**Kick-off: seven-axis collaborative arm for the returns stations**

Our customer runs sorting stations for returned small goods. It owns them, keeps them going with its own technicians and pays for every repair. People work at the same table, without a fence. It needs a table-top, seven-axis collaborative robot arm with a two-finger gripper and no separate control cabinet. We plan 800 a year, at a build cost of at most 3,000 euros, gripper included.

What it must do:
- Carry 2 kg at the tool face; the gripper counts toward that.
- Pick from the table, gripper pointing down, anywhere from 250 to 500 mm from its vertical axis. Serve racks with the hand level and the tool face 550 mm out. Cover at least 320° round its foot.
- Turn every joint at 180°/s, and return to a point within 1 mm.
- Grip goods up to 55 mm wide.
- Run two shifts a day, at six picks a minute.

Where it must fit:
- It bolts to a flat table, inside a 130 mm square, plugs apart.
- Between foot and gripper it is at most 100 mm wide, seen from the front, since racks stand on both sides.
- It weighs at most 8 kg with the gripper, so that one person can mount it.
- Tool face to ISO 9409-1-31.5-4-M5, for other grippers later.
- Supply 24 V DC, 200 W at most.

People, dirt and repair:
- IP54: there is cardboard dust, and tables are sprayed and wiped.
- No cable along the arm that a sleeve or a strap can catch.
- When the supply fails or the stop button is pressed, the arm holds its position with the full load.
- Contact with a person must stay within ISO/TS 15066; we will measure it.
- A technician replaces a failed joint drive at the station, with hand tools, within two hours.

Processes and suppliers are open.

# The design

**What the shoulder has to hold**

The worst case is the arm stretched out level, with the load in the fingers. The finger pads then lie 280 + 243 + 181 = 704 mm from the shoulder's axis. Gripper (0.35 kg) and goods (1.65 kg) ask (0.35 × 0.65 + 1.65 × 0.70) × 9.81 = 13.6 N m. I estimate the moving links at 4.4 kg, centred 0.3 m out, which adds 13 N m. The shoulder so holds about 27 N m. By the same sum the elbow holds about 12 N m, and the two wrist joints that can face the load about 4 N m.

One millimetre at 704 mm is 4.9 arc minutes, for all joints together. That rules on the gears.

**Seven drives from two cartridges**

I could build each drive into its own link, which saves housings. A technician would then press bearings at the station. Instead each drive is a complete cartridge with gear, motor, encoders and driver board, bolted in from the front. There are two diameters: 80 mm for the lower four joints and 60 mm for the upper three. Seven drives at 800 arms are 5,600 a year from two families of parts, which also serves the cost.

**Gear and motor**

A planetary gear is cheaper, but one of modest price commonly has more play in one joint than the whole arm may have. I take flat strain wave sets: size 20 at 160:1, rated 28 N m, and size 14 at 100:1, rated 5.4 N m.

With a gear efficiency of 0.70, the lower joints need 28 / (160 × 0.70) = 0.25 N m from the motor. At 100:1 they would need 0.40 N m, and the 52 mm motor with its 15 mm stack gives 0.27. The price of 160:1 is speed: 180°/s is 4,800 rpm, where a winding of 0.04 N m/A makes 20 V of the 24. The bridge's 8 A give a peak of 0.32 × 160 × 0.70 = 36 N m.

The wrist's 38 mm motor gives 0.1 × 100 × 0.70 = 7 N m, above its gear's rating. The hub of every joint runs in one crossed roller bearing, 40 × 56 × 8 or 30 × 41 × 5, which takes tilting without a second bearing.

**Holding the load without supply**

The first three joints get a spring-applied brake of 0.24 N m on the rotor: 0.24 × 160 = 38 N m at the joint, against 27. The elbow gets 0.12 N m, or 19 against 12.

The wrist has no brakes. The elbow's 7 mm brake would push the wrist's driver board 6 mm outward, to 31.3 mm from the joint's middle, and the cover's inner face lies at 31. A wider wrist would still pass the racks, but three more brakes cost money and hang at the far end of the arm. Shorted motor windings are to slow these joints instead, though what shorts them without supply isn't in the model yet. They don't lock them. A hand can be caught under the sinking load, so each wrist joint needs a brake before release. Room, price and the shoulder's load then have to be worked out again.

**Keeping the shoulder slim**

The shoulder's driver board ends 67.8 mm behind the face on which the hub carries its link. With the cartridge centred in the barrel it would stand 44.8 mm from the middle, outside a cheek that ends at 43.5. So this housing has a nose that sinks 8 mm into the driven cheek, and the board ends at 36.8. The elbow sinks 4 mm, with an 11 mm motor stack and the thinner brake.

**Folding close to the foot**

If upper arm and forearm lay on crossing centre lines, tubes of 40 and 30 mm radius would meet early. The elbow stands 40 mm forward of the upper arm's line, and the forearm 19 mm back from the elbow. That opens 59 mm between them and allows 165°. With the gripper pointing down, the arm then reaches the table from about 190 to 585 mm.

**Cast links, moulded covers**

Seven links are sand-cast in A356, hollow, and milled at their seats. Die casting would need seven dies, and its steel cores can't leave hollows that bend and close behind a saddle. Sand cores can, and patterns suit 800 a year and the cost limit. Milling from solid fails on the same hollows.

A fork must pass over its barrel from the side, so only one cheek belongs to the casting. The other is a 2 mm ABS cover over the driver; a cap hides the hub screws. Most turned pieces are 6061. Hubs are 7075, for their many threads; clamp discs and rotor shafts are 42CrMo4.

**Wires through the middle**

Two power wires and a CAN pair run side by side, 5.1 mm wide, through a 6.4 mm lining in every joint. Slip rings would avoid twist, but seven of them cost too much and wear. At the upper roll joints the harness lies in free turns of 13.5 mm radius in the hollow link before the joint, three of them in the shoulder fork; the base has one wide turn. Pitch joints turn less, and twist the wires inside the tube.

**Shutting out dust and spray**

A lip seal closes each hub. O-rings close housings, caps and lid. Each cover carries a rubber lip that runs on a stainless ring. Foam bulkheads part the open crotches from the roll joints.

**Base, gripper and bought parts**

The power and controller boards stand on the bottom plate and slide into the base from below, together with the panel. A network jack on the controller board would be open to water, so the panel has a sealed round socket with a lead. Its middle stands 48 mm above the table and the controller board's top 38.5, so its body, of 7.9 mm radius, clears the board by 48 - 7.9 - 38.5 = 1.6 mm. Gears, motors, brakes, bearings, hub seals and sockets are bought. So is the electric gripper, which opens 65 mm and whose screw locks itself. Two buttons at the wrist serve hand teaching.

**Assembly and repair**

Cartridges are built and run in first, then bolted to their links. Roll outputs are screwed on from inside while the harness is threaded. Boards and panel go into the base, then the links slide sideways onto their pitch hubs, from the shoulder outward. Covers, caps and gripper come last.

To change a pitch drive, the technician takes off cover and cap, undoes six hub screws, slides the fork off and undoes the cartridge's bolts. He also has to pull the contacts from the plugs, to draw the harness out of the tube. The roll drives of upper arm and forearm first need the neighbouring pitch joint opened and its foam bulkhead taken out. The base's hub screws are reached from below, with the arm off the table and the boards out, and the tool drive's through the wrist lid.

**Check against the brief**

- Payload 2 kg: to be confirmed by weighing the links, wrist brakes included; without these I estimate about 27 of 28 N m at the shoulder. Little is left for speeding up at full stretch, so the controller ramps slowly there, within the 9 N m up to the drive's peak of 36.
- Picking range: met, 190 to 585 mm. Rack reach: met, 606 mm near shoulder height, and less above and below. Turning range: met, 356°.
- 180°/s: the gearing and the winding allow it; at full load to be tested.
- 1 mm: to be tested.
- Goods of 55 mm: met, 65.
- Two shifts at six picks a minute: to be tested, once cycle time, motor heat and gear life are worked out. The wrist's pitch joint twists its wires by 110° each way over only about 40 mm.
- Footprint: met, 110 × 114 mm with the antenna. Width: met, 87 mm, as long as the arm bends straight ahead. Mass: met, about 7 kg of the 8; wrist brakes like the elbow's add 0.1.
- Tool face: met, four M5 on 31.5 mm, boss 40 h8, recess 20 H7, pin hole 5 H7. Supply: planned for 8.3 A at 24 V, which is 200 W, behind a 10 A fuse; to be tested in motion. Shoulder, elbow and wrist lifting together at full speed take (27 + 12 + 4) × 3.14 / 0.70 = 193 W before winding losses, so the controller must cap the total.
- IP54: to be tested, the sealed network socket included.
- No outside cable: met.
- Holding without supply: met for the first four joints, missed at the wrist, which can sink until the tool hangs. The model still lacks the wrist brakes.
- Contact force: to be tested. It is judged from motor current, through gears with much friction. The speed allowed beside people has to be worked out first: at full stretch 180°/s is 0.704 × 3.14 = 2.2 m/s. If friction hides the limit, the joints need torque sensors.
- Two-hour repair: hand tools suffice; the time is to be tested.
- Cost: not costed. Two drive families and sand castings serve it; brakes in the wrist add to it. Priced parts must be summed against the 3,000 euros before release.

One more weak spot: the wrist's three M2.5 tie bolts, at 0.7 N m, grip about 18 N m by friction, and the gear's peak is 19. The dowel beside them only sets the angle and would bend, so the controller limits the wrist's torque to 9 N m, half of that grip and over twice the 4 N m that the wrist holds. A hard knock can still ask more, so the joint needs more bolts, or a dowel that carries load, before release.

design.py (build123d, millimetres) builds the pieces and their assembly, and ends with product, the parts list, where each made piece names the folder of its shop programs. Its other words: bodies: what moves as one, the first standing still; joins: how the copies of a body hold; joints: a tree, each at 0 in the pose drawn; loops: pins that close a linkage; couples: gears, screws, belts and cables; cables: drawn only; order: each copy with the way it comes from, and how far; show: about six seconds of the product at work; stands: false if it is held, hung or bolted down; mounted: what a wall, door or bench holds; yearly: how many are made in a year; spec: the ratings, loads, sizes and flows of such a product; drives: what moves each axis; tools: tool points with their payload; tolerances: datums, sizes and fits that matter, by piece. Part 1 of 4:

FILE: design.py
"""Seven-axis collaborative arm for 2 kg, with its controller in the base and a two-finger gripper."""

import functools
import math
from bisect import bisect
from itertools import accumulate

from build123d import *


class Sizes:
    """A table of named sizes."""

    def __init__(self, **sizes):
        self.__dict__.update(sizes)


# ---------------------------------------------------------------- Axes
# Each link has a frame of its own: with the arm upright, z runs toward the tool, x forward and y along the pitch axes.
SHOULDER_HEIGHT = 218
UPPER_ARM = 280
ELBOW_OFFSET = 40
FOREARM_OFFSET = 19
FOREARM = 243
WRIST_OFFSET = 61
BASE_SEAM, ARM_SEAM, FOREARM_SEAM, TOOL_SEAM = 80, 122, 111, 12  # the roll seams: above the table, from J2, from J4, from J6
HEADING = 180
POSE = {"J1": 0, "J2": 45, "J3": 0, "J4": 90, "J5": 0, "J6": 30, "J7": 0}
TRAVEL = {"J1": (-178, 178), "J2": (-105, 105), "J3": (-178, 178), "J4": (-55, 165), "J5": (-178, 178), "J6": (-40, 180), "J7": (-178, 178)}
SPEED = 180
PAYLOAD = 2  # at the flange; as on other arms, the gripper counts toward it

# ---------------------------------------------------------------- Screws: pitch, tap drill, clearance hole, head, counterbore to DIN 974, key
METRIC = {
    2: Sizes(pitch=0.4, core=1.6, clear=2.2, head=3.8, counterbore=4.4, key=1.5),
    2.5: Sizes(pitch=0.45, core=2.05, clear=2.7, head=4.5, counterbore=5, key=2),  # narrower than the standard's, for the wall to the seal's bore
    3: Sizes(pitch=0.5, core=2.5, clear=3.4, head=5.5, counterbore=6.5, key=2.5),
    4: Sizes(pitch=0.7, core=3.3, clear=4.5, head=7, counterbore=8, key=3),
    5: Sizes(pitch=0.8, core=4.2, clear=5.5, head=8.5, counterbore=10, key=4),
}

# ---------------------------------------------------------------- Drives
# A drive is a cartridge about its own z axis. z = 0 is the face of the link that its hub carries, +z points to the link it is bolted to.
SEAM_GAP = 0.5
RING_WIDTH, RING_WALL = 4, 2
REBATE = Sizes(width=1.5, depth=0.75)  # for the O-ring between a housing and its link
BAND = 5  # the narrow band behind a housing
EYE = 12  # the ring of the link that a pitch housing is bolted to; it adds a seam to the barrel
EYE_THREAD = 6.5  # the thread in it
LEAD_IN = 0.4
SLIP, BOND, TIGHT = 0.04, 0.04, 0.04  # on the diameter: pilots, glued seats, the wave generator's press fit
DOWEL_FIT, BEARING_FIT, RUBBER_FIT = 0.02, 0.01, 0.3  # on the diameter
NIP = 0.3  # hub and housing end short of the output bearing's rings, so that the rings themselves are clamped
PILOT_DEPTH = 2  # of the hub in its link
TRACK = Sizes(step=0.5, cone=1.4)  # the seal's track stands over the pilot, and a cone of 20 degrees leads the lip onto it
SEAL_WIDTH = 4  # of the stock lip seals on the hubs
DOWEL = Sizes(angle=270, length=6, out=1.5, play=0.05, depth=2)  # it clocks a hub in a radial slot, after the pilot has entered
CLAMP = Sizes(pitch=0.5, relief=1.3, groove=0.4, dip=2.2, lip=1.2, notch=3, notches=6)  # the clamp disc screws onto the hub
TUBE_D, TUBE_BORE, TUBE_START = 9, 7, 2.5  # cable tube
TUBE_HEAD = Sizes(d=11, length=6, room=7.9, depth=3.4)  # is pressed into the hub, and has the room for a pitch joint's grommet
LINER_D, LINER_BORE = 7.1, 6.4  # PTFE, pressed into the cable tube
RING_SEAT = Sizes(length=1.5, shaft=11, tube=8.4)  # the encoders' rings stand on shoulders
OUTPUT_RING = 14.4  # the only magnet near the angle sensor
CODE_WHEEL = Sizes(d=26, bore=15.2, track=22, face=0.6, rim=1.5, web=(16.8, 2.5), hub=14)  # optical; depths are from the output ring's face
INSERT = Sizes(d=7.8, length=3, slot=(5.2, 1.7))  # seals round the harness
JOURNAL, BEARING_D, BEARING_WIDTH = 12, 18, 4  # ball bearing 6701
SHAFT_BORE, GENERATOR_BORE, MAGNET_SEAT = 9.6, 11, 14
SHAFT_COLLAR = Sizes(d=15, width=0.4)
THROAT, BOSS_D, SPRING_WIDTH = 16.5, 21, 1  # what clears the rotor bearings' inner rings, their bosses, the wave spring
SEAL_PLATE = Sizes(rim=1.5, relief=0.7, web=2.2)  # between gear and motor; it carries the sealed front bearing
SPLINE_HOLE, FLEX_BOLT, FLEX_SCREW = 3.4, 3, 8  # the holes of the stock gears, and the screws for their bosses
END_TURNS = Sizes(height=3, air=0.5, inside=1.1, outside=1.4)  # of the windings: over the stack, their room, and how far they keep from its bore and its rim
ROTOR = Sizes(gap=0.35, rim=4, web=3, hub=18)  # magnets and yoke stand on a web, and may reach over the rear bearing
BOARD_THICK, BOARD_HOLE, SENSOR_GAP = 1.2, 8, 1.5
BOARD_BUSH = Sizes(bore=7.2, flange=9.2, thick=0.3)  # lines that hole
BOARD_NOTCH = Sizes(width=9, floor=17.5)  # in the small driver's edge, for the harness
BOARD_SCREWS = (140, 320)  # degrees round the cup
BRAKE_LEAD = Sizes(hole=2.5, socket=(-17, -4.5))  # the way of a brake's lead through its driver, and its socket's mouth
BUTTON_SOCKET = (-11.2, -10.5)  # on the small driver
BRAKE = Sizes(bore=18, play=0.1, flats=11.2, screws=(60, 180, 300), side=0.5, room=3.5)  # thin brakes for robot joints; the room behind one is the encoders'
LARGE_BRAKE = Sizes(d=39, height=10, nm=0.24, plate=1.5, disc=29, lining=2, circle=33, seat=9, bolt=2.5, screw=12, lead=(-11, -14), grams=(52, 7))
ELBOW_BRAKE = Sizes(d=35, height=7, nm=0.12, plate=1, disc=27, lining=1.2, circle=31, seat=5.5, bolt=2, screw=8, lead=(-11, -11.5), grams=(28, 4))
COVER_SEAL = Sizes(depth=2.2, wall=0.9, sleeve=1.5, reach=2, tip=0.7, grip=0.4)  # a face lip on the cover's rib, in a recess of the eye
WEAR_RING = Sizes(thick=0.6, play=0.2)  # stainless, for that lip to run on
TUNNEL = Sizes(half=4.5, near=4, far=9.5, level=8, mouth=4.5, lining=0.6, length=17.5)  # the harness's way through an eye, by depth from its outer face


class Drive(Sizes):
    """The sizes of one cartridge, and the stations along it that follow from them."""

    def __init__(self, **sizes):
        super().__init__(**sizes)
        self.back = self.nose + self.length + BAND
        self.half = (self.length + BAND) / 2
        self.middle = self.nose + self.half
        self.eye_face = self.back - EYE
        self.pilot = self.seal[0] - 2 * TRACK.step
        self.bearing_end = self.bearing_start + self.bearing[2]
        self.clamp_start = self.bearing_end - CLAMP.dip
        self.hub_end = self.bearing_end + CLAMP.lip
        self.boss_end = self.hub_end + self.boss[2]
        self.gear_end = self.hub_end + self.gear_length
        self.spline_start = self.gear_end - self.spline_width
        self.cup_start = self.front_bearing = self.gear_end + SEAL_PLATE.rim
        self.flange_end = self.cup_start + self.cup_flange
        self.plate_end = self.front_bearing + BEARING_WIDTH
        self.stack_start = self.plate_end + SHAFT_COLLAR.width
        self.stack_end = self.stack_start + self.stack
        self.rotor_hub_end = self.stack_start + self.rotor_hub
        self.overhang = self.stack - self.rotor_hub
        self.wall_start = self.rotor_hub_end + END_TURNS.height + END_TURNS.air
        self.wall_end = self.wall_start + 3
        self.coil_floor = self.wall_start + self.overhang
        self.rear_bearing = self.rotor_hub_end + 0.5
        self.spring = self.rear_bearing + BEARING_WIDTH
        if self.brake:
            self.recess_d, self.recess_depth = self.brake.d + BRAKE.side, self.brake.height + BRAKE.room
        self.cup_end = self.wall_end + self.recess_depth
        self.ring_top = self.cup_end - SENSOR_GAP
        self.shaft_end = self.ring_top - 1.8
        self.board_top = self.cup_end + BOARD_THICK


# A drive's rated torque is its gear's, and motor_nm is what its motor gives for long. The large drive's peak is what 8 A in the bridge give, the small one's the controller's limit, half of what its tie bolts grip.
# The gears have the catalogue sizes of the flat component sets CSD-20 and CSD-14: boss is the flexspline's bore, boss and thickness.
LARGE = Drive(
    name="Large", variant="Large", brake=LARGE_BRAKE, d=80, length=41, nose=0, bearing=(40, 56, 8), bearing_start=4.5, seal=(45, 52), shoulder=45, neck=36, clamp_d=48, band_bore=74,
    gear=20, gear_d=70, gear_length=14, spline_width=6, spline_circle=62, flexspline_d=51, boss=(20, 32, 2), flex_circle=26, flex_screws=12, ratio=160, rated=28, peak=36,
    bolt=3, bolts=6, bolt_angle=0, bolt_circle=62, tie_seat=3.6, tie_length=(45, 40), gear_screw=25, pin_angle=285, pins=(20, 14), cup_flange=1.5,
    hub_bolt=4, hub_circle=32, hub_screw=12, hub_thread=9.2, pad=4.5, dowel=3, dowel_radius=18, dowel_slot=3.8, way_d=24, spot_d=41,
    stator_d=52, gap_d=36, stack=15, rotor_hub=13, coils=18, sleeve_d=55, cup_edge=1.2, board_d=51, board_circle=46, sockets=(9.5, 20), drop=30,
    phase_radius=22.8, phase_d=3.5, phase_pitch=2.6, phase_wire=1.3, fan=5.5, motor_nm=0.27, rib_d=70, cover_seal=(67, 76), tunnel_end=55,
    motor_grams=(100, 64), grams=Sizes(bearing=58, spline=85, flexspline=19, generator=28, seal=3))
# The shoulder's housing has a nose that lies in the cheek, so that brake and driver have room under the cover
SUNK = Drive(**vars(LARGE) | dict(nose=8, pad=4, tie_length=(45, 45), pins=(20, 20)))
# The elbow is narrower and carries less: its housing has a shorter nose, and its drive a shorter motor and a smaller brake
SHORT = Drive(**vars(LARGE) | dict(variant="Elbow", brake=ELBOW_BRAKE, nose=4, pad=4, stack=11, rotor_hub=8, motor_nm=0.25, motor_grams=(76, 47)))
SMALL = Drive(
    name="Small", variant="Small", brake=None, d=60, length=38, nose=0, bearing=(30, 41, 5), bearing_start=5.5, seal=(30, 37), shoulder=33, neck=26, clamp_d=36, band_bore=54,
    gear=14, gear_d=50, gear_length=11, spline_width=4.5, spline_circle=44, flexspline_d=36.5, boss=(11, 23, 1.4), flex_circle=17, flex_screws=9, ratio=100, rated=5.4, peak=9,
    bolt=2.5, bolts=3, bolt_angle=30, bolt_circle=44.7, tie_seat=3, tie_length=(40, 35), gear_screw=22, pin_angle=180, pins=(20, 12), cup_flange=2,
    hub_bolt=3, hub_circle=24, hub_screw=8, hub_thread=5.8, pad=3, dowel=2.5, dowel_radius=12, dowel_slot=1, way_d=18, spot_d=31,
    stator_d=38, gap_d=24, stack=6, rotor_hub=6, coils=12, sleeve_d=40, recess_d=29, recess_depth=4.5, cup_edge=LEAD_IN, board_d=39, board_circle=34, sockets=(7.5, 14.5), drop=22,
    phase_radius=17, phase_d=3, phase_pitch=2.2, phase_wire=1.1, fan=4.8, motor_nm=0.1, rib_d=51, cover_seal=(50, 56), tunnel_end=49,
    motor_grams=(36, 14), grams=Sizes(bearing=19, spline=32, flexspline=10, generator=17, seal=2))
HUB_SCREWS = 6
NOSE_D, NOSE_GAP = 71, 0.5

# ---------------------------------------------------------------- Cast links
WALL = 4
DRAFT = 1.5
FLANGE = 7  # at a roll cartridge's rear
GROOVE = (0.5, 0.4)  # the seam behind the narrow band: width and depth
SADDLE_GAP = 0.3
SLOT_WIDTH, SLOT_DEPTH, SLOT_LEVEL = 6.5, 5, 3.5  # the slot in a cheek, and how deep the harness lies in it
SLEEVE = Sizes(length=12, wall=0.6)  # holds the harness down in that slot, where the housing's bolt holes pass
# A row gives a section across z: z, x from, x to, half width in y, and how full it is (2: an ellipse). floor: under the saddle
COLUMN = Sizes(
    pitch=SUNK, start=BASE_SEAM + LARGE.length, eye=(0, SHOULDER_HEIGHT), lean=0, floor=2 * WALL,
    rows=[(121, -40, 40, 40, 2), (131, -40, 40, 40, 2), (150, -40, 40, 39, 2.3), (176, -40, 40, 37, 2.8), (184, -38.5, 38.5, 37, 2.8), (200, -32, 32, 36, 2.8)],
    flats=[(121, -60, 60, 51, 30), (130, -60, 60, 44, 30), (140, -60, 60, 37.5, 30), (152, -60, 60, 29.5, 30), (164, -60, 60, 24, 30), (176, -60, 60, 22, 30), (200, -60, 60, 22, 30)])
ARM = Sizes(
    pitch=SHORT, start=ARM_SEAM + LARGE.length, eye=(ELBOW_OFFSET, UPPER_ARM), lean=30, floor=WALL,
    rows=[(163, -40, 40, 40, 2), (173, -40, 40, 40, 2), (185, -38.5, 40, 39.5, 2.1), (197, -35.5, 40, 38.5, 2.4), (211, -31, 41, 37, 2.7), (225, -26, 43.5, 36, 3), (238, -19, 49, 36, 3), (252, -11.5, 58, 36, 3), (265, -3, 62, 36, 3), (276, 5, 62, 36, 3)],
    flats=[(163, -90, 90, 51, 30), (172, -90, 90, 44, 30), (183, -90, 90, 37.5, 30), (197, -90, 90, 30.5, 30), (213, -90, 100, 24.5, 30), (230, -90, 110, 22, 30), (276, -70, 130, 22, 30)])
# A fork lies along z from its pitch axis. Its round cheek (radius, half width, fullness) runs out in a neck, which blends into the trunk.
# crotch: the floor of the slot. tail: the seam of the cover on the trunk, from the trunk's middle. room, window, peg
# lock_run: how far the seat of the cover's screw is milled on toward a crotch that slopes. run_out: the z at which the wall beside a cover's seat is cut back
SHOULDER = Sizes(
    pitch=SUNK, roll=LARGE, length=ARM_SEAM, centre=0, lean=0, disc=(40.5, 43.5, 20), straight_back=False,
    neck=[(34, -26.5, 26.5, 42.2, 18), (43, -24, 24, 41.8, 12), (54, -24, 24, 41, 8), (66, -23, 23, 40, 5), (82, -20, 20, 39, 3), (100, -14, 14, 35, 2), (122, -10, 10, 25, 2)],
    trunk=[(0, -8, 8, 8, 2), (30, -14, 14, 20, 2), (44, -25, 25, 35, 2), (58, -33, 33, 38.5, 2), (73, -38.5, 38.5, 39.5, 2), (95, -40, 40, 40, 2), (122, -40, 40, 40, 2)],
    room=[(37, -19, 19, 30, 2.2), (48, -19.5, 19.5, 32, 2.2), (57, -22.5, 22.5, 34, 2.1), (66, -27, 27, 35.5, 2), (75, -32.5, 32.5, 36, 2), (86, -35.5, 35.5, 36.3, 2), (98, -36.5, 36.5, 36.5, 2), (114, -36.5, 36.5, 36.5, 2)],
    crotch=[(-47, 81), (-31, 64), (-24, 51), (-15, 42.5), (15, 42.5), (24, 51), (31, 64), (47, 81)],
    tail=[(48, 30), (26, 48), (26, 112)], tail_radius=14, window=(76, 102), peg=(-10, 51), cap_d=46.8, slot=49, bulkhead=(63, -16.5), lock_run=0, run_out=None)
ELBOW = Sizes(
    pitch=SHORT, roll=SMALL, length=FOREARM_SEAM, centre=-FOREARM_OFFSET, lean=-30, disc=(40.5, 40, 12), straight_back=True,
    neck=[(31, -40.5, 25.5, 37.5, 12), (40, -40, 13, 36.5, 12), (52, -38, 2.5, 35, 12), (66, -34.5, -3.5, 33, 10), (85, -30, -8, 30.5, 8), (100, -27, -11, 28, 4), (111, -25, -13, 22, 2)],
    trunk=[(0, -8, 8, 8, 2), (30, -32, -2, 18, 2), (48, -42, 1, 27.5, 2), (62, -46.5, 3, 30, 2), (75, -48.5, 6, 30, 2), (87, -49, 9, 30, 2), (104, -49, 11, 30, 2), (111, -49, 11, 30, 2)],
    room=[(36, -33, -4.5, 29.5, 2), (48, -33.5, -4.5, 29, 2), (62, -39.5, -1, 27.5, 2), (75, -44.5, 2, 26.8, 2), (87, -45.5, 5, 26.5, 2), (104.5, -45.5, 7.5, 26.5, 2)],
    crotch=[(-56, 65), (-38, 52), (-28, 42), (-1, 42), (16, 66)],
    tail=[(64, 24), (13, 66), (13, 102)], tail_radius=9, window=(70, 93), peg=(-21, 50), cap_d=46.8, slot=46, bulkhead=(59, -16.5), lock_run=6, run_out=67.5)
WRIST = Sizes(
    pitch=SMALL, roll=SMALL, length=FOREARM - FOREARM_SEAM - SMALL.length, centre=0, lean=0, disc=(30.5, 33, 10), straight_back=False,
    neck=[(24, -20.5, 20.5, 31.5, 10), (32, -15.5, 15.5, 31.5, 9), (42, -12, 12, 31.5, 8), (56, -9.5, 9.5, 31, 6), (72, -8, 8, 30, 4), (84, -7, 7, 27, 2), (94, -6, 6, 22, 2)],
    trunk=[(0, -8, 8, 8, 2), (24, -12, 12, 20, 2), (38, -16, 16, 27, 2), (50, -20, 20, 28.5, 2), (61, -25, 25, 29.5, 2), (73, -28.5, 28.5, 30, 2), (86, -30, 30, 30, 2), (94, -30, 30, 30, 2)],
    room=[(27, -7, 7, 27.5, 2), (38, -9, 9, 27.5, 2), (50, -15, 15, 27, 2), (61, -21, 21, 26.7, 2), (73, -24.8, 24.8, 26.5, 2), (87, -26.5, 26.5, 26.5, 2)],
    crotch=[(-26, 52), (-16, 41), (-8, 32), (8, 32), (16, 41), (26, 52)],
    tail=[(36, 20), (12, 46), (12, 84)], tail_radius=8, window=(54, 76), peg=(0, 40), cap_d=36.8, slot=28, bulkhead=(76.5, -21), lock_run=0, run_out=None)
CROTCH_RADIUS, WINDOW_RADIUS, RUN_OUT_D = 12, 4, 12
CATCH = Sizes(stock=1.5, d=16, reach=2, height=3)  # milled under the ledges of a window
BULKHEAD = Sizes(thick=3, over=0.7)  # foam across each trunk; a fork gives its z, and the y of the hole for the harness
GASKET = Sizes(thick=4, over=0.5, grip=0.3)  # foam in the window of a trunk that holds a coil; it grips the cover's arms

# ---------------------------------------------------------------- Mouldings
SHELL = 2
COVER_PLAY = 0.4
CORNER = Sizes(cover=1, rib=0.7, cap=0.6)  # the radii of inside corners
SNAP = Sizes(length=8, width=6, thick=1.3, barb=0.6, slope=0.7, grip=0.05, nose=2.8, inset=7.5, lean=0.35)  # the covers' arms
RIB_THICK = 1.2  # in a cover, all round the driver; it carries the seal
PEG = Sizes(d=8, length=8.5, wall=1.5, play=0.1, boss=8.5, margin=2)  # locates a cover beside its disc
TAIL_PEG = Sizes(d=3, length=2.2, wall=None, inset=3.2)  # and at the end of its tail; this one is solid
LOCK = Sizes(size=3, length=12, level=4.5, thread=4.5, hole=3.1, seat=6)  # the screw across the first peg, which goes in from the crotch
PRY = Sizes(width=5, height=1.2, depth=0.8, ledge=1.1, scoop=4)  # a pocket for a blade in a cap's side, and the scoop that leads to it
SKIRT = Sizes(wall=1.5, play=0.2, lead=0.6, draft=0.6)  # of the caps and the lid
O_RING = Sizes(cord=1, groove=0.6, width=1.4, start=0.7)  # holds each of them in its recess

# ---------------------------------------------------------------- Base
FOOT_RADIUS, FOOT_THICK = 55, 8
BASE_BACK = 41
BASE_STEP = 72.5  # the height of the rear corners
FOOT_BOLT, FOOT_SPOT = 6.6, 11  # M6 clearance
FOOT_HOLES = [(33.5, 33.5), (33.5, -33.5), (-30, 47.5), (-30, -47.5)]
PANEL = Sizes(half=35, height=70, thick=2, radius=3.5, screws=[(y, z) for y in (-31, 31) for z in (6, 65)], window=(27.5, 66, 6), wall=5.5)
PORTS = Sizes(antenna=(19, 61.5), lamp=(-15, 62), stop=(16.5, 48), supply=(16.5, 24), usb=(0.2, 47), network=(-16.5, 48), button=(-14.5, 24))  # y and z
PORT_D, LAMP_D, USB_HOLE = 16, 3, (9.6, 4)
SMA = Sizes(thread=6.35, pitch=0.706, flat=2.7, play=0.1, across=8, nut=1.7, out=8.5)  # 1/4-36 bulkhead socket in its D-hole; the flat is from the axis
ANTENNA = Sizes(d=6, out=15, height=44)
PLATE = Sizes(radius=39, thick=2.5, recess=2.8, corner=4, screws=[(33, 0), (-28, 33), (-28, -33)], boss=9)
POSTS = [(-10, 23), (-10, -23), (14, 21), (14, -21)]
BASE_BOARD = Sizes(back=-36, front=21, half=27, thick=1.6, low=10, high=25)  # outline, and the two heights of standoff

# ---------------------------------------------------------------- Wrist and tool
CUP_BACK, CUP_EDGE = -16, 1.2
CUP_BORE = 45
NECK = Sizes(back=-13, front=11, side=-18)  # z from and to, y
LID = Sizes(d=47.8, seat=3, proud=3, brim=50.4, gap=0.8)  # a blade goes under its brim
BUTTON = Sizes(turn=12, slant=16, down=8, facet=40, bezel=15, thread=10, pitch=0.75, length=11)  # on facets that start at z = 0; down is measured along them
TOOL_SEAM_END, TOOL_WALL = 74, 6  # where the gripper's case starts
TOOL_FACE = 83  # inside that case
ISO_FLANGE = Sizes(boss=40, circle=31.5, bolt=5, thread=8.5, recess=20, depth=4, pin=5, pin_depth=6)  # ISO 9409-1-31.5-4-M5
# M8 x 0.5 panel socket, below the floor of the recess. Its flat lies in a D-hole and clocks its key; a nut holds it from inside
TOOL_SOCKET = Sizes(thread=8, collar=11, height=2, sunk=2.5, length=12.5, bore=6.6, depth=5, flat=3.5, play=0.05, key=(1.2, 0.6), wall=3, nut=(10, 2), well=16)
TOOL_BOARD = Sizes(d=39, hole=11, circle=33, screw=3, screws=(90, 270), sockets=(16.5, 9.5), pad=7.5, air=1)
ADAPTER = Sizes(d=46, thick=8, seat=2.5, spigot=3.5, bore=11, dowel=18)
DOG = Sizes(size=4, length=8, d=2.5, point=2, hole=2.6)  # the set screws that pin the gripper to its adapter
# The gripper opens along y. Pivots are (y, z) of the left finger, open.
GRIP = Sizes(end=100, half=9, knuckle_half=10.5, blend=4, slot=4, pin=3, play=0.1, link=2.5, knuckle=(16, 108), knuckle_tip=(47, 152), inner=(7, 116), inner_tip=(38, 160), crank=(6, 111.2), web=(0.6, 0.68), palm=142, tip=193, opening=65, stroke=6.6, newtons=300)

# ---------------------------------------------------------------- Harness
POWER_WIRE, BUS_WIRE, WIRE_PITCH = 1.6, 1.7, 1.75  # a fine-stranded FEP wire of AWG 20 for each pole, good for 11 A; the CAN pair
SWAY = 1.5  # the harness swings out in the tube before it bends into its plug
SERVICE_TURN = Sizes(z=65.5, half=20)  # in the base, so that boards and panel can be let down
COIL_RADIUS = 13.5  # of the free turns that take up a roll joint's twist
BEND, TIGHT_BEND = 6, 5.2
LEAD = 1.2  # the thin leads of brakes, buttons and the panel
LARGE_OUTLET = (26, 11.6)  # where the harness turns up behind J1 and J3, and how far
PLUG = Sizes(flat=1.3, signal=5.5, power=14)  # where the wires leave the plugs, above their boards
# No two sockets on a board take the same plug. The supply's has three ways, with the middle one empty; the arm's has two
POWER_SOCKETS = Sizes(supply=(-12, 14), arm=(14, 0), pitch=3.96, button=(-9, -14), stop=(-21, 22), controller=(4, -22))
CONTROLLER_SOCKETS = Sizes(supply=(4, -22), bus=(16, 0), serial=(-18, 13), network=(-18, -13), usb=(-19, 0.2), lamp=(6, -13), radio=(2, 10))


# ================================================================ Sculpted bodies
def row_at(rows, z):
    """The section at z, on curves that pass through the rows and never overshoot them."""
    steps = [b[0] - a[0] for a, b in zip(rows, rows[1:])]
    rates = [[(v - u) / h for u, v in zip(a, b)] for a, b, h in zip(rows, rows[1:], steps)]
    slopes = [rates[0], *([2 * p * q / (p + q) if p * q > 0 else 0 for p, q in zip(a, b)] for a, b in zip(rates, rates[1:])), rates[-1]]
    k = min(max(bisect([r[0] for r in rows], z) - 1, 0), len(steps) - 1)
    t, h = (z - rows[k][0]) / steps[k], steps[k]
    return [(1 + 2 * t) * (1 - t) ** 2 * a + t * (1 - t) ** 2 * h * p + t * t * (3 - 2 * t) * b + t * t * (t - 1) * h * q for a, b, p, q in zip(rows[k], rows[k + 1], slopes[k], slopes[k + 1])][1:]


def ray(shape, middle, angle):
    """How far the outline of one section lies from x = middle. Full sections lean in by the draft."""
    x0, x1, half, full = shape
    lean = math.tan(math.radians(DRAFT)) * min((full - 2) / 4, 1)
    near, far = 0, 120
    for _ in range(26):
        r = (near + far) / 2
        x, y = middle + r * math.cos(angle) - (x0 + x1) / 2, r * math.sin(angle)
        near, far = (r, far) if ((abs(x) + lean * y) * 2 / (x1 - x0)) ** 2 + (y / half) ** full < 1 else (near, r)
    return near


def outline(z, shapes, blend):
    """Four splines round the shapes at z: joined with a soft crease (blend > 0), or trimmed by each other with a soft edge (blend < 0)."""
    middle, rays, count = (shapes[0][0] + shapes[0][1]) / 2, 90, 16
    quarters = []
    for way in (1, -1):
        fine = []
        for k in range(rays + 1):
            angle = math.pi / 2 * (1 - way * (1 - k / rays))
            lengths = [ray(shape, middle, angle) for shape in shapes]
            r = (max if blend > 0 else min)(lengths)
            if len(shapes) > 1:
                r += blend / 4 * max(1 - abs((lengths[0] - lengths[1]) / blend), 0) ** 2
            fine.append(Vector(middle + r * math.cos(angle), r * math.sin(angle), z))
        legs = [b - a for a, b in zip(fine, fine[1:])]
        run = [0, *accumulate(leg.length for leg in legs)]
        spots = [(bisect(run, s := run[-1] * k / count) - 1, s) for k in range(1, count)]
        points = [fine[0], *(fine[i] + legs[i] * ((s - run[i]) / legs[i].length) for i, s in spots), fine[-1]]
        ends = [legs[0].normalized() * (run[-1] / count), Vector(-way * run[-1] / count, 0, 0)]
        for side in (1, -1):
            flip = lambda v: Vector(v.X, side * v.Y, v.Z)
            quarters.append(Edge.make_spline([flip(p) for p in points], [flip(e) for e in ends], parameters=list(range(count + 1)), scale=False))
    return quarters


def shrunk(rows, z, wall):
    """The section at z, less a wall that is measured square to the skin."""
    (x0, x1, half, full), below, above = row_at(rows, z), row_at(rows, z - 0.5), row_at(rows, z + 0.5)
    left, right, side = (wall * math.hypot(1, b - a if z else 0) for a, b in zip(below[:3], above[:3]))
    return x0 + left, x1 - right, half - side, full


def sculpt(tables, blend, z0, z1, wall=0.0, step=4):
    """The loft from z0 to z1 through one table of rows, or two that blend; with wall, the room inside it."""
    count = round((z1 - z0) / step)
    heights = [z0 + (z1 - z0) * k / count for k in range(count + 1)]
    return Solid.make_loft([Wire(outline(z, [shrunk(rows, z, wall) for rows in tables], blend)) for z in heights])


def cheek_rows(fork):
    """The round cheek's own sections, followed by those of its neck."""
    radius, half, full = fork.disc
    spans = [(z, math.sqrt(radius**2 - z**2)) for z in (radius * k / 10 for k in range(-1, 7))]
    return [(z, -radius if fork.straight_back else -w, w, half * (w / radius) ** (2 / full), full) for z, w in spans] + fork.neck


@functools.cache
def fork_skin(fork, wall=0.0):
    """A fork before its slot is cut: half a turned disc, and the loft from there to the roll joint."""
    trunk = sculpt([cheek_rows(fork), fork.trunk], 3, 0, fork.length, wall)
    start = trunk.faces().sort_by(Axis.Z)[0]
    halves = [Face.revolve(edge, 180, Axis.Y) for edge in start.edges() if edge.center().X > 0]
    return Solid(Shell([f for f in trunk.faces() if not f.is_same(start)] + halves)).fix()


@functools.cache
def limb_skin(limb, wall=0.0):
    """The column or the upper arm: round at its roll joint, flat-sided where it meets the barrel."""
    return sculpt([limb.rows, limb.flats], -4, limb.start + (FLANGE if wall else 0), limb.rows[-1][0], wall, step=5)


# ================================================================ Features
DOWN = Rot(180, 0, 0)
CUT = Mode.SUBTRACT


def broken(points):
    """A turned outline of (r, z) or (r, z, chamfer), with its chamfers put in."""
    out = []
    for k, point in enumerate(points):
        if len(point) == 2:
            out.append(point)
            continue
        for other in (points[k - 1], points[(k + 1) % len(points)]):
            share = point[2] / math.dist(point[:2], other[:2])
            out.append((point[0] + (other[0] - point[0]) * share, point[1] + (other[1] - point[1]) * share))
    return out


def spun(points):
    """The solid that an outline of (r, z) sweeps about z."""
    return Solid.revolve(Face(Wire.make_polygon([(r, 0, z) for r, z in broken(points)])), 360, Axis.Z)


def eased(room, radius, where):
    """A moulding's room with its corners rounded, at those edges whose points all lie where asked."""
    def is_corner(edge):
        normals = [face.normal_at(edge @ 0.5) for face in room.faces() if edge in face.edges()]
        return len(normals) == 2 and normals[0].get_angle(normals[1]) > 25

    return room.fillet(radius, [edge for edge in room.edges() if all(where(edge @ t) for t in (0.1, 0.5, 0.9)) and is_corner(edge)])


def ring(outside, inside, z0, z1):
    return spun([(inside / 2, z0), (outside / 2, z0), (outside / 2, z1), (inside / 2, z1)])


def block(x0, x1, y0, y1, z0, z1):
    return Solid.make_box(abs(x1 - x0), abs(y1 - y0), abs(z1 - z0), Plane((min(x0, x1), min(y0, y1), min(z0, z1))))


def drill_point(d):
    return d / 2 / math.tan(math.radians(59))


def tap_drill_depth(size, depth, spare=3.5):
    return depth + spare * METRIC[size].pitch


def blind_thread(size, z, depth, way, spare=3.5):
    """A tapped hole from z, up (way = 1) or down (-1), with its tap drill's hole behind it, which is spare pitches deeper."""
    r, drilled = METRIC[size].core / 2, tap_drill_depth(size, depth, spare)
    return spun([(x, z + way * d) for x, d in ((0, 0), (size / 2, 0), (size / 2, depth), (r, depth), (r, drilled), (0, drilled + drill_point(2 * r)))])


def flatted(d, flat, corner=0):
    """A D: a circle with a flat toward +x."""
    with BuildSketch() as shape:
        Circle(d / 2)
        with Locations((flat, 0)):
            Rectangle(d, d, align=(Align.MIN, Align.CENTER), mode=CUT)
        if corner:
            fillet(shape.vertices().group_by(Axis.X)[-1], corner)
    return shape.sketch


def on_circle(d, angles):
    return [(d / 2 * math.cos(math.radians(a)), d / 2 * math.sin(math.radians(a))) for a in angles]


def tie_bolts(size):
    return on_circle(size.bolt_circle, [size.bolt_angle + 360 / size.bolts * k for k in range(size.bolts)])


def gear_screws(size):
    return on_circle(size.bolt_circle, [size.bolt_angle + 360 / size.bolts * (k + 0.5) for k in range(size.bolts)])


def hub_screws(size):
    return on_circle(size.hub_circle, range(0, 360, 360 // HUB_SCREWS))


def flex_screws(size):
    """They lie as far from the hub screws as the two patterns allow."""
    pitch = 360 // size.flex_screws
    return on_circle(size.flex_circle, range(math.gcd(pitch, 360 // HUB_SCREWS) // 2, 360, pitch))


def hub_dowel(size):
    return on_circle(2 * size.dowel_radius, [DOWEL.angle])[0]


def cup_dowel(size):
    """It stands in the link, and clocks the motor cup, which carries the encoders' chips."""
    return on_circle(size.bolt_circle, [size.pin_angle])[0]


def board_screws(size):
    return on_circle(size.board_circle, BOARD_SCREWS)


def phase_hole(size):
    return size.phase_radius, 0


def lead_slot(size):
    """Round the three leads, where they lie side by side."""
    with BuildSketch() as slot:
        SlotCenterToCenter(2 * size.phase_pitch, size.phase_d, rotation=90)
    return slot.sketch


def phase_pads(size):
    """Straight over that hole, so that no lead stands above the driver."""
    return [(size.phase_radius, k * size.phase_pitch) for k in (1, 0, -1)]


def brake_screws(brake):
    return on_circle(brake.circle, BRAKE.screws)


def holes(points, cutter):
    """Cuts the same hole at each of the points, in the piece that is being built."""
    with Locations(*points):
        add(cutter, mode=CUT)


# ================================================================ Drive cartridge: made pieces
def housing_length(size, pitch):
    return size.eye_face if pitch else size.length


def housing_outside(size, pitch=False):
    r, start = size.d / 2, size.nose + SEAM_GAP
    seat, step = r - RING_WALL - 0.05, start + RING_WIDTH
    nose = [(NOSE_D / 2, SEAM_GAP, LEAD_IN), (NOSE_D / 2, start)] if size.nose else []
    return [*nose, (seat, start, LEAD_IN), (seat, step), (r, step), (r, housing_length(size, pitch), 0.3)]


def housing_inside(size, pitch=False):
    band, gear, seat, seal = size.band_bore / 2, size.gear_d / 2, size.bearing[1] / 2, size.seal[1] / 2
    end, rebate, floor, mouth = housing_length(size, pitch), band + REBATE.width, size.bearing_end - NIP, size.flange_end + LEAD_IN
    return [(rebate, end), (rebate, end - REBATE.depth), (band, end - REBATE.depth), (band, mouth), (gear, mouth, LEAD_IN), (gear, floor), (seat, floor, 0.3),
            (seat, size.bearing_start), (seal, size.bearing_start), (seal, SEAM_GAP, 0.3)]


def band_groove(size):
    """Where the line round a pitch housing starts and ends."""
    return size.eye_face - BAND - GROOVE[0], size.eye_face - BAND


@functools.cache
def make_housing(size, pitch=False):
    """The visible band of a joint. At a pitch joint it is shorter, by the eye that it is bolted to."""
    with BuildPart() as housing:
        add(spun(housing_outside(size, pitch) + housing_inside(size, pitch)))
        holes(tie_bolts(size), ring(METRIC[size.bolt].clear, 0, 0, size.bearing_end))
        holes(tie_bolts(size), ring(METRIC[size.bolt].counterbore, 0, 0, size.tie_seat))
        holes(gear_screws(size), ring(size.bolt, 0, 0, size.bearing_end))
        if pitch:
            add(ring(size.d + 2, size.d - 2 * GROOVE[1], *band_groove(size)), mode=CUT)
    return housing.part


@functools.cache
def make_ring(size):
    """The pale ring at a joint's seam."""
    r, top = size.d / 2, SEAM_GAP + RING_WIDTH
    with BuildPart() as pale:
        add(spun([(r - RING_WALL + 0.08, SEAM_GAP), (r - 0.1, SEAM_GAP, 0.3), (r, top), (r - RING_WALL, top)]))
    return pale.part


def hub_front(size):
    """Pilot, lead-in and track of the seal, as far as the output bearing's shoulder."""
    pilot, track, shoulder, end = (size.pilot - SLIP) / 2, size.seal[0] / 2, size.shoulder / 2, SEAM_GAP + SEAL_WIDTH
    collar = [(track, end), (shoulder, end)] if shoulder > track else []
    return [(pilot, -PILOT_DEPTH, LEAD_IN), (pilot, 0), (track, TRACK.cone), *collar, (shoulder, size.bearing_start)]


def hub_rear(size):
    """Bearing seat, thread for the clamp disc, and the face and spigot for the flexspline."""
    seat, neck, spigot, step = size.bearing[0] / 2, size.neck / 2, (size.boss[0] - BEARING_FIT) / 2, size.clamp_start - NIP
    return [(seat, size.bearing_start), (seat, step, 0.3), (neck, step), (neck, size.hub_end, LEAD_IN), (spigot, size.hub_end), (spigot, size.boss_end, 0.3)]


def hub_inside(size):
    way, seat, floor = TUBE_D / 2 + 0.1, TUBE_HEAD.d / 2, TUBE_START + TUBE_HEAD.length
    return [(way, size.boss_end), (way, floor), (seat, floor), (seat, -PILOT_DEPTH, 0.3)]


def thread_relief(size):
    start = size.clamp_start - NIP
    return start, start + CLAMP.relief


def flex_thread(size):
    return FLEX_SCREW - size.boss[2] + 0.8


DOWEL_HOLE = DOWEL.length - DOWEL.out + 0.6
HUB_SPARE = 2  # pitches of drilled hole under the hub's threads


@functools.cache
def make_hub(size):
    """The output: it turns in the crossed roller bearing, with the link on its front. The flexspline is screwed flat on its rear face."""
    floor, r = DOWEL_HOLE - PILOT_DEPTH, (size.dowel - DOWEL_FIT) / 2
    with BuildPart() as hub:
        add(spun(hub_front(size) + hub_rear(size) + hub_inside(size)))
        add(ring(size.neck + 1, size.neck - 2 * CLAMP.groove, *thread_relief(size)), mode=CUT)
        holes(hub_screws(size), blind_thread(size.hub_bolt, -PILOT_DEPTH, size.hub_thread, 1, HUB_SPARE))
        holes(flex_screws(size), blind_thread(FLEX_BOLT, size.hub_end, flex_thread(size), -1, HUB_SPARE))
        holes([hub_dowel(size)], spun([(0, -PILOT_DEPTH), (r, -PILOT_DEPTH), (r, floor), (0, floor + drill_point(size.dowel))]))
    return hub.part


def tube_outside(size):
    head, end = (TUBE_HEAD.d + TIGHT) / 2, (RING_SEAT.tube - BOND) / 2
    back, shoulder = TUBE_START + TUBE_HEAD.length, size.ring_top - RING_SEAT.length
    return [(head, TUBE_START), (head, back, 0.3), (TUBE_D / 2, back), (TUBE_D / 2, shoulder), (end, shoulder), (end, size.ring_top, 0.2)]


LINER_START = TUBE_START + TUBE_HEAD.depth


def tube_inside(size):
    return [(TUBE_BORE / 2, size.ring_top, 0.3), (TUBE_BORE / 2, LINER_START), (TUBE_HEAD.room / 2, LINER_START), (TUBE_HEAD.room / 2, TUBE_START, 0.3)]


@functools.cache
def make_cable_tube(size):
    """Keeps the harness off the rotor shaft, and brings the output's angle back to the driver. Its head is pressed into the hub up to a step."""
    with BuildPart() as tube:
        add(spun(tube_outside(size) + tube_inside(size)))
    return tube.part


def clamp_outside(size):
    pilot, lip = size.bearing[0] / 2 - BEARING_FIT, size.clamp_d / 2
    return [(pilot, size.clamp_start, 0.3), (pilot, size.bearing_end), (lip, size.bearing_end), (lip, size.hub_end)]


def clamp_notches(size):
    """The inner and the outer end of each notch's centre line."""
    return list(zip(*(on_circle(d, range(0, 360, 360 // CLAMP.notches)) for d in (size.clamp_d - 1, size.clamp_d + 2 * CLAMP.notch))))


@functools.cache
def make_clamp_disc(size):
    """A ring nut with notches for a socket. It clamps the output bearing's inner ring, and nothing else bears on it."""
    with BuildPart() as disc:
        add(spun(clamp_outside(size) + [(size.neck / 2, size.hub_end, 0.2), (size.neck / 2, size.clamp_start, 0.2)]))
        with BuildSketch(Plane.XY.offset(size.bearing_end)):
            for inner, outer in clamp_notches(size):
                SlotArc(Edge.make_line(inner, outer), CLAMP.notch)
        extrude(amount=CLAMP.lip, mode=CUT)
    return disc.part


def flexspline_room(size):
    """The radius that clears the flexspline as it flexes."""
    return size.flexspline_d / 2 + 0.75


def spacer_outline(size):
    r, bore = size.gear_d / 2 - 0.05, flexspline_room(size)
    return [(r, size.bearing_end, 0.5), (r, size.spline_start, 0.5), (bore, size.spline_start, 0.3), (bore, size.bearing_end, 0.2)]


@functools.cache
def make_spacer(size):
    """Clamps the output bearing's outer ring and sets the circular spline over the teeth."""
    with BuildPart() as spacer:
        add(spun(spacer_outline(size)))
        holes(tie_bolts(size) + gear_screws(size), ring(METRIC[size.bolt].clear, 0, 0, size.length))
    return spacer.part


def plate_outside(size):
    r, step, boss, web = (size.gear_d - DOWEL_FIT) / 2, size.stator_d / 2 - 0.2, BOSS_D / 2, size.gear_end + SEAL_PLATE.web
    return [(r, size.gear_end, 0.3), (r, size.cup_start), (step, size.cup_start), (step, web), (boss, web), (boss, size.plate_end)]


def plate_inside(size):
    seat, bore, floor = BEARING_D / 2, THROAT / 2, size.gear_end + SEAL_PLATE.relief
    return [(seat, size.plate_end, 0.3), (seat, size.front_bearing), (bore, size.front_bearing), (bore, floor), (flexspline_room(size), floor), (flexspline_room(size), size.gear_end)]


@functools.cache
def make_seal_plate(size):
    """With the sealed bearing in its boss, it keeps the gear's grease from motor and brake. It leaves the flexspline's rim free."""
    with BuildPart() as plate:
        add(spun(plate_outside(size) + plate_inside(size)))
        holes(tie_bolts(size) + gear_screws(size), ring(METRIC[size.bolt].clear, 0, 0, size.length))
    return plate.part


def shaft_outside(size):
    """Both bearings and the wave generator are pressed on, up to shoulders."""
    journal, seat, magnets = (JOURNAL + BEARING_FIT) / 2, (GENERATOR_BORE + TIGHT) / 2, (MAGNET_SEAT - BOND) / 2
    shoulder, collar, end = size.shaft_end - RING_SEAT.length, SHAFT_COLLAR.d / 2, (RING_SEAT.shaft - BOND) / 2
    return [(seat, size.spline_start, 0.2), (seat, size.gear_end), (journal, size.gear_end, 0.2), (journal, size.plate_end), (collar, size.plate_end), (collar, size.stack_start),
            (magnets, size.stack_start), (magnets, size.rear_bearing, 0.2), (journal, size.rear_bearing), (journal, shoulder, 0.2), (end, shoulder), (end, size.shaft_end, 0.2)]


def flats_start(size):
    return size.wall_end + 0.3


@functools.cache
def make_rotor_shaft(size):
    """A brake's disc slides on two flats."""
    with BuildPart() as shaft:
        add(spun(shaft_outside(size) + [(SHAFT_BORE / 2, size.shaft_end), (SHAFT_BORE / 2, size.spline_start)]))
        for way in (1, -1) if size.brake else ():
            add(block(-JOURNAL, JOURNAL, way * BRAKE.flats / 2, way * JOURNAL, flats_start(size), size.shaft_end), mode=CUT)
    return shaft.part


def cup_outside(size):
    flange, sleeve = (size.gear_d - DOWEL_FIT) / 2, (size.sleeve_d - SLIP) / 2
    return [(flange, size.cup_start, 0.3), (flange, size.flange_end, 0.1), (sleeve, size.flange_end), (sleeve, size.cup_end, size.cup_edge)]


def cup_inside(size):
    recess, shoulder, stator = size.recess_d / 2, size.spring + SPRING_WIDTH, size.stator_d / 2
    return [(recess, size.cup_end, 0.3), (recess, size.wall_end), (THROAT / 2 - 0.5, size.wall_end), (THROAT / 2 - 0.5, shoulder), (BEARING_D / 2, shoulder), (BEARING_D / 2, size.rear_bearing, 0.3),
            (BOSS_D / 2, size.rear_bearing), (BOSS_D / 2, size.wall_start), (stator - 0.5, size.wall_start), (stator - 0.5, size.stack_end), (stator, size.stack_end), (stator, size.cup_start, 0.3)]

BOARD_THREAD = 4.5


def coil_groove(size):
    """Outside and inside diameter. The end turns of a long stack lie in it, round the wall that carries the brake."""
    return size.stator_d - 1, size.gap_d + 2 * (END_TURNS.inside - END_TURNS.air)


def cup_notch(size):
    with BuildSketch() as notch:
        with PolarLocations(size.bolt_circle / 2 + 3.8, 1, size.pin_angle):
            SlotCenterToCenter(8, size.dowel + DOWEL.play)
    return notch.sketch


@functools.cache
def make_motor_cup(size):
    """Holds stator, rear bearing, brake and driver. Its sleeve is the pilot for the link, and a notch in its flange takes the link's dowel."""
    with BuildPart() as cup:
        add(spun(cup_outside(size) + cup_inside(size)))
        holes(tie_bolts(size) + gear_screws(size), ring(METRIC[size.bolt].clear, 0, size.cup_start, size.flange_end))
        if size.overhang:
            add(ring(*coil_groove(size), size.wall_start, size.coil_floor), mode=CUT)
        holes(board_screws(size), blind_thread(2, size.cup_end, BOARD_THREAD, -1))
        holes([phase_hole(size)], ring(size.phase_d, 0, size.coil_floor - 1, size.cup_end))
        extrude(Pos(*phase_hole(size), size.cup_end) * lead_slot(size), -size.fan, mode=CUT)  # the motor's leads fan out to their pads
        with BuildSketch(Plane.XY.offset(size.cup_start)):
            add(cup_notch(size))
        extrude(amount=size.cup_flange, mode=CUT)
        if size.brake:
            holes(brake_screws(size.brake), ring(size.brake.bolt, 0, size.wall_start, size.wall_end))
    return cup.part


def round_board(d, hole, screws, screw=2):
    with BuildSketch() as board:
        Circle(d / 2)
        Circle(hole / 2, mode=CUT)
        with Locations(*screws):
            Circle(METRIC[screw].clear / 2, mode=CUT)
    return board.sketch


@functools.cache
def make_driver(size):
    """A brake's lead comes up through a hole."""
    with BuildPart() as board:
        with BuildSketch():
            add(round_board(size.board_d, BOARD_HOLE, board_screws(size)))
            if size is SMALL:
                with Locations((0, BOARD_NOTCH.floor)):
                    RectangleRounded(BOARD_NOTCH.width, BOARD_NOTCH.width, 1, align=(Align.CENTER, Align.MIN), mode=CUT)
            if size.brake:
                with Locations(size.brake.lead):
                    Circle(BRAKE_LEAD.hole / 2, mode=CUT)
        extrude(amount=BOARD_THICK)
    return board.part


def cover_seal_outline(size):
    """From the tip of its lip, round its back and up the rib, and down its inside. The tip is drawn as far into the wear ring as it is bent."""
    rib, foot, wall = size.rib_d / 2, size.back + SEAM_GAP, COVER_SEAL.wall
    bore, tip, level = rib + BOND / 2, rib + COVER_SEAL.reach, wear_level(size) + WEAR_RING.thick - COVER_SEAL.grip
    return [(tip, level + COVER_SEAL.tip), (bore + wall, foot - wall / 2), (bore + wall - 0.03, foot + COVER_SEAL.sleeve), (bore + 0.03, foot + COVER_SEAL.sleeve), (bore, foot),
            (rib - RIB_THICK, foot), (rib - RIB_THICK, foot - wall), (bore, foot - wall), (tip - COVER_SEAL.tip, level), (tip - 0.02, level)]


@functools.cache
def make_cover_seal(size):
    """It is bonded on the end of the cover's rib, and turns with it. Its greased lip looks outward."""
    with BuildPart() as seal:
        add(spun(cover_seal_outline(size)))
    return seal.part


def wear_level(size):
    return size.back - COVER_SEAL.depth


@functools.cache
def make_wear_ring(size):
    bore, recess = size.cover_seal
    with BuildPart() as track:
        add(ring(recess - WEAR_RING.play, bore, 0, WEAR_RING.thick))
    return track.part


# ================================================================ Drive cartridge: bought pieces
@functools.cache
def make_bearing_ring(bore, outside, width, outer):
    race, half, ridge = (bore + outside) / 4, width / 2, (outside - bore) / 10
    if outer:
        r = race + ridge + 0.05
        points = [(outside / 2, 0, 0.2), (outside / 2, width, 0.2), (r, width), (r, half + ridge), (r + ridge / 2, half), (r, half - ridge), (r, 0)]
    else:
        r = race - ridge
        points = [(bore / 2, 0, 0.2), (r, 0), (r, half - 1.5 * ridge), (race + ridge, half - ridge), (race + 1.5 * ridge, half), (race + ridge, half + ridge), (r, half + 1.5 * ridge), (r, width), (bore / 2, width, 0.2)]
    with BuildPart() as bearing:
        add(spun(points))
    return bearing.part


def make_rotor_bearing(outer):
    return make_bearing_ring(JOURNAL, BEARING_D, BEARING_WIDTH, outer)


@functools.cache
def make_seal(size):
    """From its closed back to its mouth. The lip ends short of the case."""
    shaft, back, mouth = size.seal[0] / 2, SEAM_GAP, SEAM_GAP + SEAL_WIDTH
    r, lip, heel, web, edge = (size.seal[1] + RUBBER_FIT) / 2, shaft - 0.3, shaft + 0.3, back + 1, mouth - 1.2
    with BuildPart() as seal:
        add(spun([(r, back), (r, mouth, 0.3), (r - 1, mouth), (r - 1, web), (heel + 0.7, web), (lip + 1, edge + 0.5), (shaft + 0.1, edge + 0.5), (lip, edge), (heel, web), (heel, back)]))
    return seal.part


@functools.cache
def make_driver_bush():
    """Keeps the harness off the edge of the board."""
    r, flange, bore, top = (BOARD_HOLE + RUBBER_FIT) / 2, BOARD_BUSH.flange / 2, BOARD_BUSH.bore / 2, BOARD_THICK + BOARD_BUSH.thick
    with BuildPart() as bush:
        add(spun([(bore, 0), (r, 0), (r, BOARD_THICK), (flange, BOARD_THICK), (flange, top), (bore, top, 0.3)]))
    return bush.part


@functools.cache
def make_cheek_sleeve():
    """Along y, with z = 0 on the harness."""
    width, height = SLOT_WIDTH, 2 * (SLOT_DEPTH - SLOT_LEVEL)
    with BuildPart() as sleeve:
        with BuildSketch(Plane.XZ):
            Rectangle(width, height)
            Rectangle(width - 2 * SLEEVE.wall, height - 2 * SLEEVE.wall, mode=CUT)
        extrude(amount=SLEEVE.length / 2, both=True)
    return sleeve.part


@functools.cache
def make_cable_bush():
    """Keeps the harness off the edge of the hub."""
    front, r = -PILOT_DEPTH, (TUBE_HEAD.d + RUBBER_FIT) / 2
    with BuildPart() as bush:
        add(spun([(r, front), (r, TUBE_START, 0.3), (TUBE_BORE / 2, TUBE_START), (TUBE_BORE / 2, front, 0.7)]))
    return bush.part


@functools.cache
def make_tube_liner(size):
    with BuildPart() as liner:
        add(ring(LINER_D, LINER_BORE, LINER_START, size.ring_top))
    return liner.part


@functools.cache
def make_sealing_insert():
    with BuildPart() as insert:
        with BuildSketch():
            Circle(INSERT.d / 2)
            SlotOverall(*INSERT.slot, mode=CUT)
        extrude(amount=INSERT.length)
    return insert.part


@functools.cache
def make_harness_grommet():
    """Lines the way through an eye; z = 0 on the eye's outer face."""
    t = TUNNEL.lining
    with BuildPart() as grommet:
        add(block(-TUNNEL.half, TUNNEL.half, 0, TUNNEL.length, -TUNNEL.far, -TUNNEL.near))
        add(block(t - TUNNEL.half, TUNNEL.half - t, 0, TUNNEL.length, t - TUNNEL.far, -t - TUNNEL.near), mode=CUT)
    return grommet.part


@functools.cache
def make_o_ring(bore):
    with BuildPart() as o_ring:
        Torus((bore + O_RING.cord) / 2, O_RING.cord / 2)
    return o_ring.part


def cap_ring_bore(recess_d):
    return recess_d + 2 * (O_RING.groove - O_RING.cord)


def housing_ring_bore(size):
    return size.band_bore + 2 * (REBATE.width - O_RING.cord)


@functools.cache
def make_circular_spline(size):
    with BuildPart() as spline:
        add(ring(size.gear_d - SLIP, size.flexspline_d + 0.2, size.spline_start, size.gear_end))
        with PolarLocations(size.spline_circle / 2, 2 * size.bolts, size.bolt_angle):
            add(ring(SPLINE_HOLE, 0, 0, size.length), mode=CUT)
    return spline.part


@functools.cache
def make_flexspline(size):
    start, r, bore, boss = size.hub_end, size.flexspline_d / 2, size.boss[0] / 2, size.boss[1] / 2
    with BuildPart() as cup:
        add(spun([(bore, start), (boss, start), (boss, start + 0.5), (r - 0.4, start + 0.5), (r - 0.4, size.spline_start), (r, size.spline_start), (r, size.gear_end),
                  (r - 0.9, size.gear_end), (r - 0.9, start + 1), (boss, start + 1), (boss, size.boss_end), (bore, size.boss_end)]))
        holes(flex_screws(size), ring(METRIC[FLEX_BOLT].clear, 0, 0, size.length))
    return cup.part


@functools.cache
def make_wave_generator(size):
    r, bore, web = size.flexspline_d / 2 - 1, GENERATOR_BORE / 2, size.gear_end - 2
    hub = bore + 3
    with BuildPart() as generator:
        add(spun([(bore, size.spline_start), (hub, size.spline_start), (hub, web), (r - 5, web), (r - 5, size.spline_start), (r, size.spline_start),
                  (r, size.gear_end - 0.3), (hub, size.gear_end - 0.3), (hub, size.gear_end), (bore, size.gear_end, 0.1)]))
    return generator.part


@functools.cache
def make_stator(size):
    """The stack, with a coil on each tooth."""
    inner, outer = size.gap_d / 2 + END_TURNS.inside, size.stator_d / 2 - END_TURNS.outside
    with BuildPart() as stator:
        add(ring(size.stator_d - BOND, size.gap_d, size.stack_start, size.stack_end))
        with BuildSketch(Plane.XY.offset(size.stack_start - END_TURNS.height)):
            with PolarLocations((inner + outer) / 2, size.coils):
                Rectangle(outer - inner, 0.85 * math.pi * size.gap_d / size.coils)
        extrude(amount=size.stack + 2 * END_TURNS.height)
    return stator.part


@functools.cache
def make_lead_bush(size):
    """Round the motor's leads, where they pass through the cup."""
    with BuildPart() as bush:
        add(ring(size.phase_d + 0.1, size.phase_d - 0.5, size.coil_floor, size.cup_end - size.fan))
    return bush.part


@functools.cache
def make_rotor(size):
    """A long one is a cup, whose rim reaches over the boss of the rear bearing."""
    d, web = size.gap_d - 2 * ROTOR.gap, size.stack_start + ROTOR.web
    with BuildPart() as rotor:
        add(ring(d, MAGNET_SEAT, size.stack_start, size.stack_end))
        if size.overhang:
            add(ring(d - 2 * ROTOR.rim, ROTOR.hub, web, size.stack_end), mode=CUT)
            add(ring(ROTOR.hub + 1, 0, size.rotor_hub_end, size.stack_end), mode=CUT)
    return rotor.part


@functools.cache
def make_wave_spring():
    with BuildPart() as spring:
        add(ring(BEARING_D - 0.2, THROAT - 1, 0, SPRING_WIDTH))
    return spring.part


@functools.cache
def make_brake_body(brake):
    """Counter plate, armature, springs and coil, round the friction disc."""
    with BuildPart() as body:
        add(ring(brake.d, BRAKE.bore, 0, brake.height))
        add(ring(brake.disc + 0.6, 0, brake.plate, brake.plate + brake.lining + 2 * BRAKE.play), mode=CUT)
        holes(brake_screws(brake), ring(METRIC[brake.bolt].clear, 0, 0, brake.height))
        holes(brake_screws(brake), ring(METRIC[brake.bolt].head + 0.4, 0, brake.seat, brake.height))
    return body.part


@functools.cache
def make_brake_disc(brake):
    """It floats on the shaft's flats, so that the armature presses it on the counter plate and both faces grip."""
    start = brake.plate + BRAKE.play
    with BuildPart() as disc:
        add(ring(brake.disc, 0, start, start + brake.lining))
        add(ring(THROAT, 0, start, start + 2.5 * brake.lining))
        with BuildSketch():
            Circle((JOURNAL + 2 * SLIP) / 2)
            Rectangle(2 * JOURNAL, BRAKE.flats + BRAKE.play, mode=Mode.INTERSECT)
        extrude(amount=brake.height, mode=CUT)
    return disc.part


@functools.cache
def make_motor_encoder():
    """A reflective code wheel. It has no magnet, and its steel screens the output ring from the brake; z = 0 on that ring's face."""
    wheel, bore, seat = CODE_WHEEL, RING_SEAT.shaft / 2, -1.8
    (web, level), back = wheel.web, seat - RING_SEAT.length
    with BuildPart() as disc:
        add(spun([(bore, back), (wheel.hub / 2, back), (wheel.hub / 2, -level), (web / 2, -level), (web / 2, -wheel.rim), (wheel.d / 2, -wheel.rim), (wheel.d / 2, -wheel.face),
                  (wheel.bore / 2, -wheel.face), (wheel.bore / 2, seat), (bore, seat)]))
    return disc.part


@functools.cache
def make_output_encoder():
    with BuildPart() as magnet:
        add(ring(OUTPUT_RING, RING_SEAT.tube, -RING_SEAT.length, 0))
    return magnet.part


# ================================================================ Standard parts
def hex_socket(key, z, depth):
    """Cuts a screw's socket down from z."""
    with BuildSketch(Plane.XY.offset(z)) as socket:
        RegularPolygon(key / 2, 6, major_radius=False)
    extrude(socket.sketch, -depth, mode=CUT)


@functools.cache
def make_cap_screw(size, length):
    """ISO 4762."""
    head = METRIC[size].head / 2
    with BuildPart() as screw:
        add(spun([(0, -length), (size / 2, -length, 0.12 * size), (size / 2, 0), (head, 0), (head, size, 0.08 * size), (0, size)]))
        hex_socket(METRIC[size].key, size, 0.55 * size)
    return screw.part


@functools.cache
def make_button_screw(length):
    """ISO 7380 M3."""
    with BuildPart() as screw:
        add(spun([(0, -length), (1.5, -length, 0.36), (1.5, 0), (2.85, 0), (2.85, 0.25), (2.6, 0.66), (1.3, 1.65), (0, 1.65)]))
        hex_socket(2, 1.65, 1)
    return screw.part


SUNK_HEAD = 6.72


@functools.cache
def make_sunk_screw(length):
    """ISO 10642 M3."""
    with BuildPart() as screw:
        add(spun([(0, -length), (1.5, -length, 0.3), (1.5, 1.5 - SUNK_HEAD / 2), (SUNK_HEAD / 2, 0), (0, 0)]))
        hex_socket(2, 0, 1.3)
    return screw.part


@functools.cache
def make_set_screw():
    """ISO 4028, with a dog point."""
    r, dog, point = DOG.size / 2, DOG.d / 2, DOG.point - DOG.length
    with BuildPart() as screw:
        add(spun([(0, -DOG.length), (dog, -DOG.length, 0.2), (dog, point), (r, point + r - dog), (r, 0), (0, 0)]))
        hex_socket(r, 0, r)
    return screw.part


@functools.cache
def make_dowel(d, length):
    """ISO 2338."""
    with BuildPart() as dowel:
        add(spun([(0, 0), (d / 2, 0, d / 10), (d / 2, length, d / 10), (0, length)]))
    return dowel.part


# ================================================================ Where the cartridges sit in the links
def pitch_place(size, x, z, lean):
    """A pitch cartridge in the link whose eye holds it."""
    return Pos(x, -size.middle, z) * Rot(0, lean, 0) * Rot(-90, 0, 0)


def cheek_place(fork):
    """The hub of a pitch cartridge in its fork."""
    return pitch_place(fork.pitch, 0, 0, fork.lean + 180)


def roll_hub_place(x, z):
    return Pos(x, 0, z) * Rot(0, 0, 90)


def roll_place(z):
    """A large roll cartridge, with the harness leaving it toward +x, where its link is deepest."""
    return Pos(0, 0, z) * Rot(0, 0, -90)


FLIP = Rot(0, 180, 0)  # the wrist fork points back along the forearm
FOREARM_DRIVE = Pos(0, 0, FOREARM_SEAM - FOREARM) * Rot(0, 0, 180)
WRIST_DRIVE = pitch_place(SMALL, 0, 0, 90)


def pad_depth(size):
    return PILOT_DEPTH + size.pad


def dowel_slot(size):
    """It only clocks the hub, which the pilot centres."""
    with BuildSketch() as slot:
        with PolarLocations(size.dowel_radius, 1, DOWEL.angle):
            SlotCenterToCenter(size.dowel_slot, size.dowel + DOWEL.play)
    return slot.sketch


@functools.cache
def dowel_seat(size):
    """That slot with its lead-in."""
    with BuildPart() as seat:
        extrude(Pos(0, 0, -PILOT_DEPTH) * dowel_slot(size), -DOWEL.depth)
        extrude(Pos(0, 0, -PILOT_DEPTH - 0.3) * dowel_slot(size), 0.3, taper=-45)
    return seat.part


def hub_seat(size, place, way_d, spot_depth=0):
    """Cuts what a link needs to carry a hub: pilot, screw holes, the dowel's slot and the way for the harness."""
    through, r, slot = -pad_depth(size) - 3, size.pilot / 2, dowel_seat(size)
    with Locations(place):
        add(spun([(0, 0), (r + 0.3, 0), (r, -0.3), (r, -PILOT_DEPTH), (way_d / 2, -PILOT_DEPTH), (way_d / 2, through), (0, through)]), mode=CUT)
        holes(hub_screws(size), ring(METRIC[size.hub_bolt].clear, 0, through, 0))
        add(slot, mode=CUT)
        if spot_depth:
            add(ring(size.spot_d, 0, -pad_depth(size) - spot_depth, -pad_depth(size)), mode=CUT)
